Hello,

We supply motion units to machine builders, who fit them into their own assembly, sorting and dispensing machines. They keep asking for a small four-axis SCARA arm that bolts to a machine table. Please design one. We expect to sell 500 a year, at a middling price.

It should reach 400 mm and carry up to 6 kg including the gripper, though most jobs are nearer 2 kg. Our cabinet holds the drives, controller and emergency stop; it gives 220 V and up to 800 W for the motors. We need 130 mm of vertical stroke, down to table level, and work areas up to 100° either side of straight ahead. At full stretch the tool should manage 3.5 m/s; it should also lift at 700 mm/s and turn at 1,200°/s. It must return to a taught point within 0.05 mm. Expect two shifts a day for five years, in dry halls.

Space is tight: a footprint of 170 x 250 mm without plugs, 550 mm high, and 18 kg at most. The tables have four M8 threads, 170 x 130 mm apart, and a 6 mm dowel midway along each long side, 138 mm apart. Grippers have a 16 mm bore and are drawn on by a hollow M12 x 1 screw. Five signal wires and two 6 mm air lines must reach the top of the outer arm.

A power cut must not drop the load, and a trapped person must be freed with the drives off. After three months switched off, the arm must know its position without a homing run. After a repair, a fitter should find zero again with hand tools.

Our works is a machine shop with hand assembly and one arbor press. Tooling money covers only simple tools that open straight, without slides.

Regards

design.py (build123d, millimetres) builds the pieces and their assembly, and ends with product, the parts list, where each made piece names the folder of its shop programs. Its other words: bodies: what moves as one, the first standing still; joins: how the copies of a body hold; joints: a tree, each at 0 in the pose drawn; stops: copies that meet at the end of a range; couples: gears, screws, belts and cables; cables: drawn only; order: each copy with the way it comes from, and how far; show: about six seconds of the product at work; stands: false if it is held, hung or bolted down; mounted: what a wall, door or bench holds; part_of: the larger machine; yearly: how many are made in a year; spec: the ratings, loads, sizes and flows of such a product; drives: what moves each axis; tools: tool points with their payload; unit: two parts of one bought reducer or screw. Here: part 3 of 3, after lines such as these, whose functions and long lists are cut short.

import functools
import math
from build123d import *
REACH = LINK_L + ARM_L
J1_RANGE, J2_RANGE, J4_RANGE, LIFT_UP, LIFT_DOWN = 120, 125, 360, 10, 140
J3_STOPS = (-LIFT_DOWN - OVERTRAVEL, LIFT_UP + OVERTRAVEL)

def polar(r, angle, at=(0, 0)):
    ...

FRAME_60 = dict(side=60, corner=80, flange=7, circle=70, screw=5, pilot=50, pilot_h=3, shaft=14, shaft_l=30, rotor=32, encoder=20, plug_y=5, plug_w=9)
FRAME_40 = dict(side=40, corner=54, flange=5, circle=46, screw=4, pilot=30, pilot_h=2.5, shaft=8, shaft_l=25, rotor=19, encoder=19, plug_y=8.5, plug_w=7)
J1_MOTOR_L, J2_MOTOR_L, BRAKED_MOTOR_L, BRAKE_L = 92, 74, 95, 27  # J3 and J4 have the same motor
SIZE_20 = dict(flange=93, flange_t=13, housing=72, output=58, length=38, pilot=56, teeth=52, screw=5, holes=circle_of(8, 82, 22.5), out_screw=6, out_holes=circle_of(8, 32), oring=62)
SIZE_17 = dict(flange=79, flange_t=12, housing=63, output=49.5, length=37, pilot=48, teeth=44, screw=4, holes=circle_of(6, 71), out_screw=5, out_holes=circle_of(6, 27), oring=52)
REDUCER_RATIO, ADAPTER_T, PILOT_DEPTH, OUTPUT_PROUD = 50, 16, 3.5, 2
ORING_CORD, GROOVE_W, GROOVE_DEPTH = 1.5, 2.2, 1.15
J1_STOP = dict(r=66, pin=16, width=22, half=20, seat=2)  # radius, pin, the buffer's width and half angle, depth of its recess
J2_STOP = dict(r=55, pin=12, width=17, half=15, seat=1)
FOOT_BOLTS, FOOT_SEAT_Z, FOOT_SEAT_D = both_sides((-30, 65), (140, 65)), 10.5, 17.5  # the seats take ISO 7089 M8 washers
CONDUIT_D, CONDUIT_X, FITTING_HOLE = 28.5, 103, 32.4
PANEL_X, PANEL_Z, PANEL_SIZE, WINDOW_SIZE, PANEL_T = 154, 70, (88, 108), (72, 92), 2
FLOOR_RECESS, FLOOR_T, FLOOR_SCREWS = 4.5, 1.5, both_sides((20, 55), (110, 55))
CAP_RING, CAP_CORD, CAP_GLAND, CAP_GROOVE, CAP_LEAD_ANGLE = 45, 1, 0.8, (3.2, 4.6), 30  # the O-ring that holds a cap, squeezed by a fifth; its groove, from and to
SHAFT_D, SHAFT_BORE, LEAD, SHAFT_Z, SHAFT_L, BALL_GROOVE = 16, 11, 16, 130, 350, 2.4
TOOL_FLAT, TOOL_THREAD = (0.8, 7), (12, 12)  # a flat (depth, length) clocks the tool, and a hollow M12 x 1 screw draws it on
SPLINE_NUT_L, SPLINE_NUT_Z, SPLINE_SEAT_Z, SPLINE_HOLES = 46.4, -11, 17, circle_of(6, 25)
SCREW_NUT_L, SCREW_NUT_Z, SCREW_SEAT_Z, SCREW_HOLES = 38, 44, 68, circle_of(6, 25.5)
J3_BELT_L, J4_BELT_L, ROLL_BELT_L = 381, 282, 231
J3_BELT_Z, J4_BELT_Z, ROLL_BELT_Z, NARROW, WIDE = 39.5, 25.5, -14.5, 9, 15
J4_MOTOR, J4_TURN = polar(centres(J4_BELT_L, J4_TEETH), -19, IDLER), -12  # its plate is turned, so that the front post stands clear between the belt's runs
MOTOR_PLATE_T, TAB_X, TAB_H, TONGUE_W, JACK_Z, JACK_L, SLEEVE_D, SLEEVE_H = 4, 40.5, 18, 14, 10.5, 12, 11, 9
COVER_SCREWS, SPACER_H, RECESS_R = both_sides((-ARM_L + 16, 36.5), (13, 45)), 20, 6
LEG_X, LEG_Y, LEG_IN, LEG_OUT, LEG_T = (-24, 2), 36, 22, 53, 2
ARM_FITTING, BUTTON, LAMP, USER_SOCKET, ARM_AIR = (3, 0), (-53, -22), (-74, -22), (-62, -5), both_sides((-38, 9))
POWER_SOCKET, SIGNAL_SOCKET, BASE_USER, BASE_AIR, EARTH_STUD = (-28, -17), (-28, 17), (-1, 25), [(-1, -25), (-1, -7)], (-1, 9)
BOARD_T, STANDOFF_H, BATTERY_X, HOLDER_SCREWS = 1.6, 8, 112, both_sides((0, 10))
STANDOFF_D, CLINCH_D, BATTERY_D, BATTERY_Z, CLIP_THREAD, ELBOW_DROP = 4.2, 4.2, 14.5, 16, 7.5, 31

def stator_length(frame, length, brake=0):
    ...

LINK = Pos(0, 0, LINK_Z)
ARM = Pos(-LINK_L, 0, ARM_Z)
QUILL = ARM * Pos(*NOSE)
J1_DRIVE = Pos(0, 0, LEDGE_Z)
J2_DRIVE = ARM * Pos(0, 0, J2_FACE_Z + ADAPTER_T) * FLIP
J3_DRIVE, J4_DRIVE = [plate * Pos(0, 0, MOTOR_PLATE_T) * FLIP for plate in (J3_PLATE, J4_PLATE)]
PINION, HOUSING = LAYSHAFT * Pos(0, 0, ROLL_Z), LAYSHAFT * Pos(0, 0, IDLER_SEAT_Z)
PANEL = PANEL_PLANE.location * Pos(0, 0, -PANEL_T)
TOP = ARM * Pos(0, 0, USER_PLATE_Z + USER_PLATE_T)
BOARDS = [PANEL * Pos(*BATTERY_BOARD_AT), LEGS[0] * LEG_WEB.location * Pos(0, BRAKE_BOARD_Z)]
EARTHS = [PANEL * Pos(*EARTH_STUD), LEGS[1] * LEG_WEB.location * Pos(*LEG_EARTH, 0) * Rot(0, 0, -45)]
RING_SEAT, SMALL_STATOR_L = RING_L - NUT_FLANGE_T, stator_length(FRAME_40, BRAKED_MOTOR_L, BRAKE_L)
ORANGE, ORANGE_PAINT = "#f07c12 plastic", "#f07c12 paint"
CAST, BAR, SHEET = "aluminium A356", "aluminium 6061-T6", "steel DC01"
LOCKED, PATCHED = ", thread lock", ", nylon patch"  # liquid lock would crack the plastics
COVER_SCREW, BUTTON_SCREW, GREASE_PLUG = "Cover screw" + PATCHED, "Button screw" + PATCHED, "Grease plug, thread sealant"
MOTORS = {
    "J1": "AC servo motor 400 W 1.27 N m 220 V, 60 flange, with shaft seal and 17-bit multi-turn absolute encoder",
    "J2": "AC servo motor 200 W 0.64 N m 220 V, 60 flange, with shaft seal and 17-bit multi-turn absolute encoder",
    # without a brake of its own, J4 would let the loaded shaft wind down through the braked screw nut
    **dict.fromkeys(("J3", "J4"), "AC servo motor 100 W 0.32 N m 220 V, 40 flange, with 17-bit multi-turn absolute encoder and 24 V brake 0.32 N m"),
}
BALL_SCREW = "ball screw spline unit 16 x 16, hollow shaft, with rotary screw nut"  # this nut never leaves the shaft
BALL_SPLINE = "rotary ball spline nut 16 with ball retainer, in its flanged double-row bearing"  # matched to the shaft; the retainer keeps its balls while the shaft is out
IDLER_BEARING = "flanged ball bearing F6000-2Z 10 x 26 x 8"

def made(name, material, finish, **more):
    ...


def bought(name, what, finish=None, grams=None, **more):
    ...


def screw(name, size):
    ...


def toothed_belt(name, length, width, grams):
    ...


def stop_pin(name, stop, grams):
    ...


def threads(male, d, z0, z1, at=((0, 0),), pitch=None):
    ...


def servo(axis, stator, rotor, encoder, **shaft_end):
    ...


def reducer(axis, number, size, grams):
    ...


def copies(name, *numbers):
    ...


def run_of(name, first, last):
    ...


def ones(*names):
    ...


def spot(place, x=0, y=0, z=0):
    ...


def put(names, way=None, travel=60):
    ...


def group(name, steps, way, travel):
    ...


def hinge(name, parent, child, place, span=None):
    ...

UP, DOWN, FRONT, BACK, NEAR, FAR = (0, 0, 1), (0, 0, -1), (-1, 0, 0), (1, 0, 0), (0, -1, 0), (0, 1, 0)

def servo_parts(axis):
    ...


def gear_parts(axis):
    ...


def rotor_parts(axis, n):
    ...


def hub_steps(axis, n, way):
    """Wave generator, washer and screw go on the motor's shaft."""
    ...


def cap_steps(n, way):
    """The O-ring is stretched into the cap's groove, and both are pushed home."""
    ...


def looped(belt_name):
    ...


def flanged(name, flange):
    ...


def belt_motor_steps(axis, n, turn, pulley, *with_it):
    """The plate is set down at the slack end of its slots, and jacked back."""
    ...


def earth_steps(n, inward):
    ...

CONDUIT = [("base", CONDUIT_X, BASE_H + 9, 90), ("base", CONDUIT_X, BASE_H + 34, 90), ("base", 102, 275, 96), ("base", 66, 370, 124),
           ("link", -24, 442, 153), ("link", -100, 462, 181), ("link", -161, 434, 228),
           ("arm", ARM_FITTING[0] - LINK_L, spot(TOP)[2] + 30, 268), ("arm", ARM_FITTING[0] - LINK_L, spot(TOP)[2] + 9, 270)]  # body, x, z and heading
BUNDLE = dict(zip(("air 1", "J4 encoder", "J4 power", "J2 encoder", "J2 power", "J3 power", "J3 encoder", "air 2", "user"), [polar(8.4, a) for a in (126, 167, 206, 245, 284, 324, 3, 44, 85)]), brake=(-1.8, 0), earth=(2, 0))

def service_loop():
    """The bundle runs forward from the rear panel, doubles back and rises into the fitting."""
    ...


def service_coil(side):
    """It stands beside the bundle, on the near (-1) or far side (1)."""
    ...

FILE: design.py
def through_conduit(across=0, out=0, ends=False):
    stations = CONDUIT if not ends else [*service_loop(), *CONDUIT[1:-1], ("arm", CONDUIT[-1][1], spot(TOP)[2] - 13, 270)]
    points = []
    for body, x, z, heading in stations:
        dx, dz = polar(1, heading)
        points.append([body, [round(x + out * dz, 2), round(across, 2), round(z - out * dx, 2)], [round(dx, 3), 0, round(dz, 3)]])
    return points


def via(body, place, x, y, z, way):
    return [body, spot(place, x, y, z), list(way)]


def from_panel(at, depth, up=0, across=0):
    return via("base", PANEL, at[0] + up, at[1] + across, depth, FRONT)


def in_arm(x, y, z, way):
    return via("arm", ARM, x, y, z, way)


def cable(d, colour, *points):
    return {"d": d, "finish": f"{colour} plastic", "through": list(points)}


def harness(name, d, colour, start, *end):
    return cable(d, colour, start, *through_conduit(*BUNDLE[name], ends=True), *end)


def plug_top(drive, frame, length, side, brake=0):
    """Where a cable enters the power (side -1) or encoder plug (side 1) of an upturned motor."""
    z = 3 - length if side > 0 else 2 - stator_length(frame, length, brake)
    return via("arm", drive, frame["side"] / 2 + 4.5, -frame["plug_y"] * side, z, DOWN)


def plug_side(drive, side):
    """Where the brake's lead (side -1) or the encoder's cable (side 1) enters a small motor's plug from behind."""
    return via("arm", drive, FRAME_40["side"] / 2 + 8, -FRAME_40["plug_y"] * side, 13 - BRAKED_MOTOR_L if side > 0 else 10 - SMALL_STATOR_L, FRONT)


BOARD_TOP = STANDOFF_H + BOARD_T
BATTERY_PLUGS = {"J1": (7, -12), "J2": (7, 12), "J3": (-8, 0)}
BRAKE_PLUGS = {"J1": (-14, 7), "J2": (-14, -7), "J3": (14, -7), "J4": (14, 7)}

# Rails, all from the cabinet, whose two-channel emergency stop and guard input cut the four servo drives and drop the brakes:
# - 3 x 220 V from each servo drive, by the power socket: J1 2.8 A (peak 8.4), J2 1.6 A (4.8), J3 and J4 1.1 A (3.3), on 4 x 0.5 mm2 to each motor's power plug
# - 5 V 0.15 A and the serial pair for each encoder, from its drive, by the signal socket to each motor's encoder plug
# - 3.6 V 0.4 mA from the battery, by the battery board and the signal socket's pins, to the four encoders
# - 24 V 0.5 A and the contact of the cabinet's brake relay, by the power socket to the brake board, which feeds both brakes, release button and lamp
# - earth from the power socket to the studs in base and outer arm; five user wires and two air tubes from rear panel to user plate
CABLES = [
    {"d": CONDUIT_D, "finish": "#262626 plastic", "through": through_conduit()},
    cable(5, "orange", from_panel(POWER_SOCKET, 20, -6, 2), *service_coil(-1), via("base", J1_DRIVE, FRAME_60["side"] / 2 + 8, 5, 9 - stator_length(FRAME_60, J1_MOTOR_L), FRONT)),
    cable(4.5, "green", from_panel(SIGNAL_SOCKET, 20, -6, -2), *service_coil(1), via("base", J1_DRIVE, FRAME_60["side"] / 2 + 8, -5, 10 - J1_MOTOR_L, FRONT)),
    harness("J2 power", 5, "orange", from_panel(POWER_SOCKET, 20, -2, 7), via("arm", J2_DRIVE, 34.5, 5, -66, DOWN), plug_top(J2_DRIVE, FRAME_60, J2_MOTOR_L, -1)),
    harness("J3 power", 5, "orange", from_panel(POWER_SOCKET, 20, 4, 6), in_arm(-16, 18, 122, (-1, 0.4, -0.1)), in_arm(-36, 20, 119, (-1, -0.1, -0.3)), plug_top(J3_DRIVE, FRAME_40, BRAKED_MOTOR_L, -1, BRAKE_L)),
    harness("J4 power", 5, "orange", from_panel(POWER_SOCKET, 20, -2, -5), in_arm(-16, -17, 121, (-1, -0.3, -0.15)), in_arm(-36, -25, 116, (-1, -0.5, -0.4)), plug_top(J4_DRIVE, FRAME_40, BRAKED_MOTOR_L, -1, BRAKE_L)),
    harness("J2 encoder", 4.5, "green", from_panel(SIGNAL_SOCKET, 20, -1, -7), plug_top(J2_DRIVE, FRAME_60, J2_MOTOR_L, 1)),

    harness("J3 encoder", 4.5, "green", from_panel(SIGNAL_SOCKET, 20, -2, 5), in_arm(-16, 22, 127, (-1, 0.6, 0)), plug_side(J3_DRIVE, 1)),
    harness("J4 encoder", 4.5, "green", from_panel(SIGNAL_SOCKET, 20, 4, -5), in_arm(-17, -18, 126, (-1, -0.3, 0)), plug_side(J4_DRIVE, 1)),
    harness("user", 4.5, "grey", from_panel(BASE_USER, 14), in_arm(-24, 0, 122, FRONT), in_arm(-42, 0, 122, FRONT), via("arm", TOP, *USER_SOCKET, -14, UP)),
    harness("air 1", 6, "blue", from_panel(BASE_AIR[0], 24), via("arm", TOP, ARM_AIR[0][0] + 11, ARM_AIR[0][1], -ELBOW_DROP, FRONT)),
    harness("air 2", 6, "blue", from_panel(BASE_AIR[1], 24), via("arm", TOP, ARM_AIR[1][0] + 11, ARM_AIR[1][1], -ELBOW_DROP, FRONT)),
    harness("brake", 3.5, "black", from_panel(POWER_SOCKET, 20, 7, 0), via("arm", BOARDS[1], *BRAKE_PLUGS["J2"], BOARD_TOP, NEAR)),
    harness("earth", 2.5, "yellow", from_panel(POWER_SOCKET, 20, 4, -5), in_arm(5, 16, 123, FAR), via("arm", EARTHS[1], 10, 0, LEG_T + 4, FAR)),
    cable(2.5, "yellow", from_panel(POWER_SOCKET, 20, 1, 1), via("base", PANEL, -13, 0, 30, (0, 0.6, 0.8)), via("base", EARTHS[0] * Rot(0, 0, 215), 10, 0, PANEL_T + 4, BACK)),
    cable(2, "red", via("base", Pos(BATTERY_X, -25, FLOOR_RECESS + BATTERY_Z), 0, 0, 0, NEAR), via("base", Pos(), 98, -39, 22, FRONT), via("base", Pos(), 74, -39, 55, UP), via("base", Pos(), 112, -26, 102, BACK), via("base", BOARDS[0], *BATTERY_PLUGS["J1"], BOARD_TOP, BACK)),
    cable(3, "red", via("base", BOARDS[0], *BATTERY_PLUGS["J3"], BOARD_TOP, FRONT), via("base", Pos(), 122, 9, 68, DOWN), via("base", PANEL, SIGNAL_SOCKET[0] + 7, SIGNAL_SOCKET[1], 20, BACK)),
    cable(2.5, "black", via("arm", BOARDS[1], *BRAKE_PLUGS["J3"], BOARD_TOP, FAR), in_arm(-34, -6, 116, (-0.6, 1, -0.6)), in_arm(-37, 5, 100, (0, 1, -0.4)), plug_side(J3_DRIVE, -1)),
    cable(2.5, "black", via("arm", BOARDS[1], BRAKE_PLUGS["J3"][0] + 3, BRAKE_PLUGS["J3"][1], BOARD_TOP, FAR), in_arm(-37, -13, 112, (-0.3, 0, -1)), in_arm(-37, -27, 91, (0, -0.8, -0.6)), plug_side(J4_DRIVE, -1)),
    cable(2, "black", via("arm", BOARDS[1], *BRAKE_PLUGS["J4"], BOARD_TOP, FAR), in_arm(-33, -17, 141, FRONT), via("arm", TOP, BUTTON[0] + 4.5, BUTTON[1], -15, FRONT)),
    cable(2, "black", via("arm", BOARDS[1], *BRAKE_PLUGS["J1"], BOARD_TOP, FAR), in_arm(-8, -17, 138, FRONT), in_arm(-30, -20, 136.5, (-1, -0.4, 0)), in_arm(-53, -30, 143, FRONT), via("arm", TOP, *polar(4.5, -30, LAMP), -13, (-0.87, 0.5, 0))),
]

product = {
    "name": "Four-axis SCARA robot arm, 400 mm reach, 6 kg",
    "yearly": 500,
    "pieces": {
        **made("Base", CAST, ORANGE_PAINT), **made("Inner link", CAST, ORANGE_PAINT), **made("Outer arm frame", CAST, ORANGE_PAINT),
        **made("Top cover", "ABS", ORANGE), **made("Nose cover", "ABS", ORANGE), **made("Link cap", BAR, ORANGE_PAINT),
        **made("Bottom cover", SHEET, "zinc steel"), **made("Rear panel", SHEET, "zinc steel"), **made("User plate", SHEET, ORANGE_PAINT),
        **made("Cable bracket", SHEET, "zinc steel"), **made("Motor plate", "mild steel S235", "zinc steel"),
        **made("J1 support plate", BAR, "aluminium"), **made("J2 motor flange", BAR, "aluminium"),
        **made("Wave generator washer", "free-cutting steel 11SMnPb30", "blackened steel"),
        **made("J1 buffer", "TPU", "orange rubber"), **made("J2 buffer", "TPU", "orange rubber"), **made("Stroke buffer", "rubber NBR", "black rubber"),
        **made("J3 motor pulley", BAR, "aluminium"), **made("J4 motor pulley", BAR, "aluminium", set=True), **made("Intermediate pulley", BAR, "aluminium"),
        **made("Screw nut pulley", BAR, "aluminium", set=True), **made("Spline nut pulley", BAR, "aluminium"), **made("Pinion", BAR, "aluminium"),
        **made("Small pulley flange", BAR, "aluminium"), **made("Large pulley flange", BAR, "aluminium"), **made("Pinion flange", BAR, "aluminium"),
        **made("Intermediate shaft", "alloy steel 42CrMo4", "blackened steel"), **made("Bearing housing", BAR, "aluminium"),
        **made("Bearing spacer", "free-cutting steel 11SMnPb30", "blackened steel"), **made("Tension sleeve", "free-cutting steel 11SMnPb30", "blackened steel"),
        **made("Screw nut bracket", BAR, "aluminium"), **made("Stop sleeve", BAR, "aluminium"), **made("Stop collar", "stainless steel 303", "stainless steel"),
        **made("Battery board", "FR4", "green plastic"), **made("Brake board", "FR4", "green plastic"),
        **servo("J1", 830, 290, 80, threads=threads(False, 5, FRAME_60["shaft_l"], FRAME_60["shaft_l"] - 11)),
        **servo("J2", 570, 200, 80, threads=threads(False, 5, FRAME_60["shaft_l"], FRAME_60["shaft_l"] - 11)),
        **servo("J3", 310, 90, 40), **bought("J3 brake", MOTORS["J3"], "blackened steel", 200), **servo("J4", 310, 90, 40), **bought("J4 brake", MOTORS["J4"], "blackened steel", 200),
        **reducer("J1", 20, SIZE_20, (280, 340, 210, 40, 110)), **reducer("J2", 17, SIZE_17, (180, 250, 150, 30, 70)),
        **bought("Motor O-ring", f"ORING {FRAME_60['pilot']}x{ORING_CORD}", material="rubber NBR"),
        **bought("Cap O-ring", f"ORING {CAP_RING}x{CAP_CORD}", material="rubber NBR"),
        **bought("Ball screw spline shaft", BALL_SCREW, "steel", 250, threads=threads(False, TOOL_THREAD[0], 0, TOOL_THREAD[1], pitch=1)),
        **bought("Retaining ring", "retaining ring DIN 471 16 x 1", "blackened steel", 0.7, material="spring steel"),
        **bought("Ball screw nut", BALL_SCREW, "steel", 140, threads=threads(False, 3, 0, 7, SCREW_HOLES)), **bought("Screw nut bearing ring", BALL_SCREW, "steel", 70),
        **bought("Spline nut", BALL_SPLINE, "steel", 120, threads=threads(False, 3, 0, 7, SPLINE_HOLES)), **bought("Spline nut bearing ring", BALL_SPLINE, "steel", 70),
        **bought("Bearing outer ring", IDLER_BEARING, "steel", 15), **bought("Bearing inner ring", IDLER_BEARING, "steel", 6),
        **toothed_belt("J3 belt", J3_BELT_L, NARROW, 9), **toothed_belt("J4 first belt", J4_BELT_L, NARROW, 7), **toothed_belt("J4 second belt", ROLL_BELT_L, WIDE, 9),
        **bought("Motor key", "parallel key DIN 6885 A 5 x 5 x 16", "steel", 3), **bought("Pulley key", "parallel key DIN 6885 A 3 x 3 x 8", "steel", 0.5),
        **bought("Conduit fitting", "straight fitting M32 x 1.5 for corrugated conduit 28.5, with strain relief", "#262626 plastic", 22, material="PA6", threads=threads(True, 32, 0, -13, pitch=1.5)),
        **bought("Fitting nut", "lock nut M32 x 1.5", "#262626 plastic", 4, material="PA6", threads=threads(False, 32, 0, 5, pitch=1.5)),
        **bought("Power socket", "keyed circular connector, 19 poles, 250 V 10 A, M25", "nickel", 55, threads=threads(True, 25, 0, -11, pitch=1.5)),
        **bought("Signal socket", "keyed circular connector, 26 poles, 60 V 2 A, M25", "nickel", 55, threads=threads(True, 25, 0, -11, pitch=1.5)),
        **bought("Socket nut", "lock nut M25 x 1.5", "nickel", 9, threads=threads(False, 25, 0, 4, pitch=1.5)),
        **bought("User socket", "M12 panel connector, A-coded, 5 poles, 60 V 4 A", "nickel", 12, threads=threads(True, 12, 0, -9, pitch=1)),
        **bought("Air bulkhead", "push-in bulkhead union for 6 mm tube, M12 x 1", "nickel", 12, threads=threads(True, 12, 0, -9, pitch=1)),
        **bought("Air elbow", "plug-in elbow for 6 mm tube", "black plastic", 1.6, material="PBT-GF30"),
        **bought("Brake release button", "momentary push button 12 mm, 24 V 2 A", "#3a1408 plastic", 8, threads=threads(True, 12, 0, -9, pitch=1)),
        **bought("Panel nut", "panel nut M12 x 1", "nickel", 1.4, threads=threads(False, 12, 0, 3, pitch=1)),
        **bought("Lamp", "LED indicator lamp 12 mm, 24 V 0.2 W", "#b06010 plastic", 6, threads=threads(True, 12, 0, -9, pitch=1)),
        **bought("Encoder battery", "primary battery ER14505 3.6 V 2.4 Ah, with protection, lead and plug", "#6a3fa0 plastic", 19),
        **bought("Battery clip", "snap clip for an AA cell", "black plastic", 3, material="PA6", threads=threads(False, 3, 0, CLIP_THREAD, HOLDER_SCREWS)),
        **bought("Cover spacer", f"hexagon spacer M4 x {SPACER_H}, male and female", "nickel", 6, threads=threads(True, 4, 0, -8) + threads(False, 4, SPACER_H, SPACER_H - 9)),
        **bought("Earth terminal", "crimp ring terminal M4", "tin", 0.8, material="copper"),
        **bought("Earth stud", "STUD M4x10"), **bought("Earth nut", "ISO4032 M4"), **bought("Earth washer", "serrated lock washer DIN 6798 A 4.3", "zinc steel", 0.15),
        **bought("Standoff", "STANDOFF M3x8"), **bought("Clinch nut", "CLINCH M3"),
        **stop_pin("J1 stop pin", J1_STOP, 50), **stop_pin("J2 stop pin", J2_STOP, 28), **bought("Bracket dowel", "ISO2338 4x14"), **bought("Jack pin", "ISO2338 4x14"),
        **bought("Washer", "ISO7089 M4"), **bought("Shaft end washer", "large washer ISO 7093, 4.3 x 12 x 1", "steel", 0.8),
        # the foot bolts are M8 x 30; what lies inside the user's table isn't drawn
        **bought("Foot bolt", "socket cap screw M8, class 12.9, drawn as far as the table", "blackened steel", 11, hosted=True, threads=threads(True, 8, -1, -FOOT_SEAT_Z, pitch=1.25)),
        **screw(COVER_SCREW, "ISO7380 M4x8"), **screw(BUTTON_SCREW, "ISO7380 M3x8"), **screw(GREASE_PLUG, "ISO4026 M4x6"),
        **{name + LOCKED: screw(name, size)[name] for name, size in {
            "J1 reducer screw": "ISO4762 M5x40", "J1 output screw": "ISO4762 M6x16", "J2 reducer screw": "ISO4762 M4x30", "J2 output screw": "ISO4762 M5x20",
            "Motor screw": "ISO4762 M5x16", "Wave generator screw": "ISO4762 M5x12", "Spline nut screw": "ISO4762 M3x10", "Pulley screw": "ISO4762 M3x8",
            "Sleeve screw": "ISO4762 M3x16", "Long screw": "ISO4762 M4x20", "Slot screw": "ISO4762 M4x12", "Short screw": "ISO4762 M4x10",
            "Shaft end screw": "ISO7380 M4x8", "Set screw": "ISO4026 M3x4", "Small screw": "ISO7380 M3x6", "Collar screw": "ISO4762 M4x12", "Tension screw": f"ISO4017 M3x{JACK_L}"}.items()},
    },
    "bodies": {
        "base": ["Base-1"],
        "J1 rotor": rotor_parts("J1", 1),
        "link": [*ones("Inner link", "J1 crossed roller inner ring", "J1 flexspline", "J2 crossed roller inner ring", "J2 flexspline", "J1 stop pin", "J2 stop pin", "J1 buffer", "J2 buffer"),
                 *run_of("J1 output screw" + LOCKED, 1, 8), *run_of("J2 output screw" + LOCKED, 1, 6), *copies("Link cap", 1, 2), *copies("Cap O-ring", 1, 2)],
        "arm": [*ones("Outer arm frame", "Top cover", "Nose cover", "User plate", "J2 motor stator", "J2 encoder", "J2 motor flange", "J2 O-ring", "J2 circular spline", "J2 crossed roller outer ring",
                      "J3 motor stator", "J3 brake", "J3 encoder", "J4 motor stator", "J4 brake", "J4 encoder", "J3 belt", "J4 first belt", "J4 second belt", "Spline nut bearing ring", "Screw nut bearing ring",
                      "Screw nut bracket", "Stop sleeve", "Bearing housing", "Jack pin", "Brake board", "Brake release button", "Lamp"),
                *[f"{name}-2" for name in ("Motor O-ring", "User socket", "Earth stud", "Earth terminal", "Earth washer", "Earth nut", "Conduit fitting", "Fitting nut", "Stroke buffer", GREASE_PLUG)],
                *[c for name in ("Air elbow", "Bracket dowel", "Bearing outer ring", "Motor plate", "Tension sleeve", "Cable bracket") for c in copies(name, 1, 2)],
                *[c for name in ("Washer", "Slot screw" + LOCKED, "Cover spacer", "Clinch nut", BUTTON_SCREW) for c in run_of(name, 1, 4)],
                *[c for name in ("J2 reducer screw", "Spline nut screw", "Long screw", "Sleeve screw") for c in run_of(name + LOCKED, 1, 6)],
                *copies("Air bulkhead", 3, 4), *copies("Standoff", 3, 4), *run_of("Small screw" + LOCKED, 3, 8), *run_of(COVER_SCREW, 9, 12),
                *run_of("Tension screw" + LOCKED, 1, 3), *run_of("Panel nut", 4, 8), *run_of("Motor screw" + LOCKED, 5, 8), *run_of("Short screw" + LOCKED, 1, 8)],
        "J2 rotor": rotor_parts("J2", 2),
        "J3 rotor": [*ones("J3 motor rotor", "J3 motor pulley"), *copies("Set screw" + LOCKED, 1, 2)],
        "screw nut": [*ones("Ball screw nut", "Screw nut pulley"), *copies("Large pulley flange", 1, 2), *run_of("Pulley screw" + LOCKED, 1, 6)],
        "J4 rotor": [*ones("J4 motor rotor", "J4 motor pulley"), *copies("Small pulley flange", 1, 2), *copies("Set screw" + LOCKED, 3, 4)],
        "intermediate shaft": [*ones("Intermediate shaft", "Intermediate pulley", "Pinion", "Pinion flange", "Bearing spacer", "Shaft end washer", "Shaft end screw" + LOCKED), *copies("Bearing inner ring", 1, 2), *copies("Pulley key", 1, 2)],
        "spline nut": [*ones("Spline nut", "Spline nut pulley", "Stroke buffer"), *run_of("Spline nut screw" + LOCKED, 7, 12)],
        "shaft": [*ones("Ball screw spline shaft", "Retaining ring"), *copies("Stop collar", 1, 2), *copies("Collar screw" + LOCKED, 1, 2)],
    },
    "joins": [
        *[[c, "Inner link-1", "press"] for c in ones("J1 stop pin", "J2 stop pin")],
        *[[f"Cap O-ring-{n}", c, "press"] for n in (1, 2) for c in (f"Link cap-{n}", "Inner link-1")],  # squeezed between the groove's floor and the bore
        *[[c, "Outer arm frame-1", "press"] for c in copies("Bracket dowel", 1, 2) + ones("Jack pin")],
        *[[f"{axis} buffer-1", f"{axis} stop pin-1", "press"] for axis in ("J1", "J2")],
        ["Stroke buffer-1", "Spline nut pulley-1", "glue"], ["Stroke buffer-2", "Stop sleeve-1", "glue"],
        *[[c, "Rear panel-1", "press"] for c in ("Standoff-1", "Standoff-2", "Earth stud-1")],
        *[[c, "Cable bracket-1", "press"] for c in copies("Standoff", 3, 4) + copies("Clinch nut", 1, 3)],
        *[[c, "Cable bracket-2", "press"] for c in ["Earth stud-2", *copies("Clinch nut", 2, 4)]],
        *[["Screw nut pulley-1", c, "stake"] for c in copies("Large pulley flange", 1, 2)],
        *[["J4 motor pulley-1", c, "stake"] for c in copies("Small pulley flange", 1, 2)],
        *[[c, "Intermediate shaft-1", "press"] for c in copies("Bearing inner ring", 1, 2)],
        *[[c, "Bearing housing-1", "press"] for c in copies("Bearing outer ring", 1, 2)],
        *[[c, "Ball screw spline shaft-1", "clamp"] for c in copies("Stop collar", 1, 2)],
        ["Retaining ring-1", "Ball screw spline shaft-1", "snap"], ["Encoder battery-1", "Battery clip-1", "snap"],
        ["Air elbow-1", "Air bulkhead-3", "press"], ["Air elbow-2", "Air bulkhead-4", "press"],  # the union's collet grips the elbow's stem
    ],
    "joints": [
        # The hinges' ranges are the controller's, and the buffers stand just beyond them. It also keeps the shaft's axis out of the
        # strip behind J1 (x > 0, 100 to either side), where the folded arm would meet the foot, the plugs or the conduit.
        hinge("J1", "base", "link", LINK, J1_RANGE), hinge("J2", "link", "arm", ARM, J2_RANGE), hinge("J4", "arm", "spline nut", QUILL, J4_RANGE),
        # J3's range runs from buffer to buffer, 158 mm; the controller uses 150 of it, whose last 10 reach under the foot, beside a pedestal or table
        {"name": "J3", "type": "slide", "on": "spline nut", "moves": "shaft", "at": spot(QUILL), "axis": [0, 0, 1], "range": list(J3_STOPS)},
        hinge("J1 rotor", "base", "J1 rotor", J1_DRIVE), hinge("J2 rotor", "arm", "J2 rotor", J2_DRIVE), hinge("J3 rotor", "arm", "J3 rotor", J3_DRIVE), hinge("J4 rotor", "arm", "J4 rotor", J4_DRIVE),
        hinge("screw nut", "arm", "screw nut", QUILL * Pos(0, 0, SCREW_SEAT_Z)), hinge("intermediate shaft", "arm", "intermediate shaft", HOUSING),
    ],
    "stops": [{"joint": "J3", "at": J3_STOPS[1], "between": ["Stop collar-1", "Stroke buffer-1"]}, {"joint": "J3", "at": J3_STOPS[0], "between": ["Stop collar-2", "Stroke buffer-2"]}],
    "couples": [
        {"follows": "J1 rotor", "drive": "J1", "ratio": -REDUCER_RATIO, "between": ["J1 wave generator-1", "J1 flexspline-1"], "unit": True},
        {"follows": "J2 rotor", "drive": "J2", "ratio": REDUCER_RATIO, "between": ["J2 wave generator-1", "J2 flexspline-1"], "unit": True},
        # the screw nut also turns with J4, one to one, so that the shaft rolls without rising
        {"follows": "screw nut", "drive": "J3", "ratio": 360 / LEAD, "between": ["Ball screw nut-1", "Ball screw spline shaft-1"], "unit": True},
        {"follows": "J3 rotor", "drive": "screw nut", "between": ["J3 motor pulley-1", "Screw nut pulley-1"], "belt": "J3 belt-1"},
        {"follows": "intermediate shaft", "drive": "J4", "between": ["Pinion-1", "Spline nut pulley-1"], "belt": "J4 second belt-1"},
        {"follows": "J4 rotor", "drive": "intermediate shaft", "between": ["J4 motor pulley-1", "Intermediate pulley-1"], "belt": "J4 first belt-1"},
    ],
    "drives": [
        {"joint": "J1", "by": servo_parts("J1")[:2], "rated": 33, "peak": 73, "speed": 375, "brake": False},
        {"joint": "J2", "by": servo_parts("J2")[:2], "rated": 21, "peak": 44, "speed": 480, "brake": False},
        {"joint": "J3", "by": servo_parts("J3")[:2], "rated": 150, "peak": 400, "speed": 833, "brake": True, "with": "J4"},
        {"joint": "J4", "by": servo_parts("J4")[:2], "rated": 3, "peak": 6, "speed": 1500, "brake": True},
    ],
    "tools": [{"on": "Ball screw spline shaft-1", "at": [-REACH, 0, SHAFT_Z], "payload_kg": 6}],
    # The harness is plugged into the outer arm first. The top cover is threaded over its free end, and only then does that end
    # go into the base, where its contacts click into the sockets. For service the cover slides up the conduit.
    "cables": CABLES,
    "order": [
        put("Base-1"),
        *group("J1 drive", [put(servo_parts("J1")), put("Motor key-1", BACK, 30), put("Motor O-ring-1", UP), put("J1 support plate-1", UP), put(run_of("Motor screw" + LOCKED, 1, 4), DOWN, 110), *hub_steps("J1", 1, UP), put(GREASE_PLUG + "-1", NEAR, 20)], UP, 140),
        put("J1 O-ring-1", UP), put(gear_parts("J1"), UP), put(run_of("J1 reducer screw" + LOCKED, 1, 8), UP),
        *group("inner link", [put("Inner link-1"), put("J1 stop pin-1", DOWN), put("J1 buffer-1", DOWN), put("J2 stop pin-1", UP), put("J2 buffer-1", UP)], UP, 60),
        put(run_of("J1 output screw" + LOCKED, 1, 8), UP), *cap_steps(1, UP),
        *group("outer arm", [
            put("Outer arm frame-1"), put([*copies("Bracket dowel", 1, 2), "Jack pin-1"], UP),
            put(gear_parts("J2"), UP, 80), put("J2 O-ring-1", UP), put("J2 motor flange-1", UP), put(run_of("J2 reducer screw" + LOCKED, 1, 6), UP), put(GREASE_PLUG + "-2", NEAR, 30),
            put(ones("Spline nut", "Spline nut bearing ring"), UP, 80), put(run_of("Spline nut screw" + LOCKED, 1, 6), UP),
            *group("intermediate shaft", [
                put("Intermediate shaft-1"), put("Pulley key-1", BACK, 20), put("Pinion-1", UP), put("Pinion flange-1", UP), put(ones("Bearing outer ring", "Bearing inner ring"), UP), put("Bearing spacer-1", UP),
                put("Bearing housing-1", UP), put(["Bearing outer ring-2", "Bearing inner ring-2"], UP), put("Pulley key-2", BACK, 20)], UP, 90),
            # with the housing slid toward the nose, the belt takes the large pulley; it is jacked tight, and then locked
            looped("J4 second belt-1"), put("Spline nut pulley-1", DOWN), put(run_of("Spline nut screw" + LOCKED, 7, 12), DOWN), put("Stroke buffer-1", DOWN),
            put(f"Tension screw{LOCKED}-3", BACK, 15), put(copies("Washer", 1, 2), UP), put(copies("Slot screw" + LOCKED, 1, 2), UP),
            put("Intermediate pulley-1", UP), put("Shaft end washer-1", UP), put(f"Shaft end screw{LOCKED}-1", UP),
            *belt_motor_steps("J4", 2, J4_TURN, group("J4 pulley", flanged("J4 motor pulley", "Small pulley flange"), DOWN, 40), looped("J4 first belt-1")),
            *group("ball screw", [
                put(ones("Ball screw spline shaft", "Ball screw nut", "Screw nut bearing ring")), put("Screw nut bracket-1", DOWN, 150),
                *group("screw nut pulley", [*flanged("Screw nut pulley", "Large pulley flange"), looped("J3 belt-1")], DOWN, 130), put(run_of("Pulley screw" + LOCKED, 1, 6), DOWN, 130),
                put("Stop sleeve-1", UP, 230), put(run_of("Sleeve screw" + LOCKED, 1, 6), UP, 230), put("Stroke buffer-2", UP, 180)], UP, 140),
            put(run_of("Long screw" + LOCKED, 1, 4), UP, 80), *belt_motor_steps("J3", 1, 0, [put("J3 motor pulley-1", DOWN, 40)]),
            put("Motor O-ring-2", UP), *group("J2 drive", [put(servo_parts("J2")), put("Motor key-2", BACK, 30), *hub_steps("J2", 2, DOWN)], UP, 160), put(run_of("Motor screw" + LOCKED, 5, 8), UP, 120),
            put("Nose cover-1", DOWN, 80), put(run_of(BUTTON_SCREW, 1, 4), DOWN),
            *group("cable bracket", [
                *group("near leg", [put("Cable bracket-1"), put(copies("Clinch nut", 1, 3), DOWN, 10), put(copies("Standoff", 3, 4), NEAR, 20), put("Brake board-1", FAR, 30), put(copies("Small screw" + LOCKED, 3, 4), FAR, 30)], None, 0),
                *group("user plate", [
                    put("User plate-1"), put(["Conduit fitting-2", "User socket-2", "Brake release button-1", "Lamp-1"], UP), put(copies("Air bulkhead", 3, 4), UP),
                    put(["Fitting nut-2", *run_of("Panel nut", 4, 8)], DOWN), put(copies("Air elbow", 1, 2), DOWN)], UP, 60),
                *group("far leg", [put("Cable bracket-2"), put(copies("Clinch nut", 2, 4), DOWN, 10), *earth_steps(2, NEAR)], FAR, 40), put(run_of("Small screw" + LOCKED, 5, 8), UP)], UP, 160),
            put(run_of("Short screw" + LOCKED, 5, 8), UP, 130), put(run_of("Cover spacer", 1, 4), UP, 130)], UP, 80),
        put(run_of("J2 output screw" + LOCKED, 1, 6), DOWN), *cap_steps(2, DOWN),
        put("Top cover-1", UP, 260), put(run_of(COVER_SCREW, 9, 12), UP, 120), put("Conduit fitting-1", UP), put("Fitting nut-1", DOWN, 150),
        *group("lower collar", [put("Stop collar-1"), put(f"Collar screw{LOCKED}-1", (*polar(1, 10), 0), 30)], DOWN, 30),
        *group("upper collar", [put("Stop collar-2"), put(f"Collar screw{LOCKED}-2", (*polar(1, 10), 0), 30)], UP, 30), put("Retaining ring-1", UP, 20),
        *group("bottom cover", [put("Bottom cover-1"), put("Battery clip-1", UP), put(copies(BUTTON_SCREW, 5, 6), DOWN)], DOWN, 40), put(run_of(COVER_SCREW, 1, 4), DOWN),
        {"put": ["Encoder battery-1"], "path": [[0, 0, 30], [80, 0, 0]]},
        *group("rear panel", [
            put("Rear panel-1"), put(copies("Standoff", 1, 2), BACK, 20), *earth_steps(1, FRONT), put([*ones("Power socket", "Signal socket", "User socket"), *copies("Air bulkhead", 1, 2)], BACK),
            put([*copies("Socket nut", 1, 2), *run_of("Panel nut", 1, 3)], FRONT), put("Battery board-1", FRONT), put(copies("Small screw" + LOCKED, 1, 2), FRONT)], BACK, 50),
        put(run_of(COVER_SCREW, 5, 8), BACK), put(run_of("Foot bolt", 1, 4), UP, 150),
    ],
    "show": [
        {"move": {"J1": 40, "J2": 65, "J4": -105}, "seconds": 1.1}, {"move": {"J3": -115}, "seconds": 0.5}, {"move": {"J3": 0}, "seconds": 0.5},
        {"move": {"J1": -85, "J2": 100, "J4": 165}, "seconds": 1.3}, {"move": {"J3": -115}, "seconds": 0.5}, {"move": {"J3": 0}, "seconds": 0.5},
        {"move": {"J1": 20, "J2": -70, "J4": -200}, "seconds": 1}, {"move": {"J1": 0, "J2": 0, "J4": 0}, "seconds": 0.8},
    ],
    "stands": False,
    "mounted": ["Base-1"],
    "part_of": "robot cell, whose table takes the foot bolts",
    "spec": {"grams": 15000, "volts": 220, "watts": 800, "mates": [["Ball screw spline shaft-1", "M12x1"]]},
}
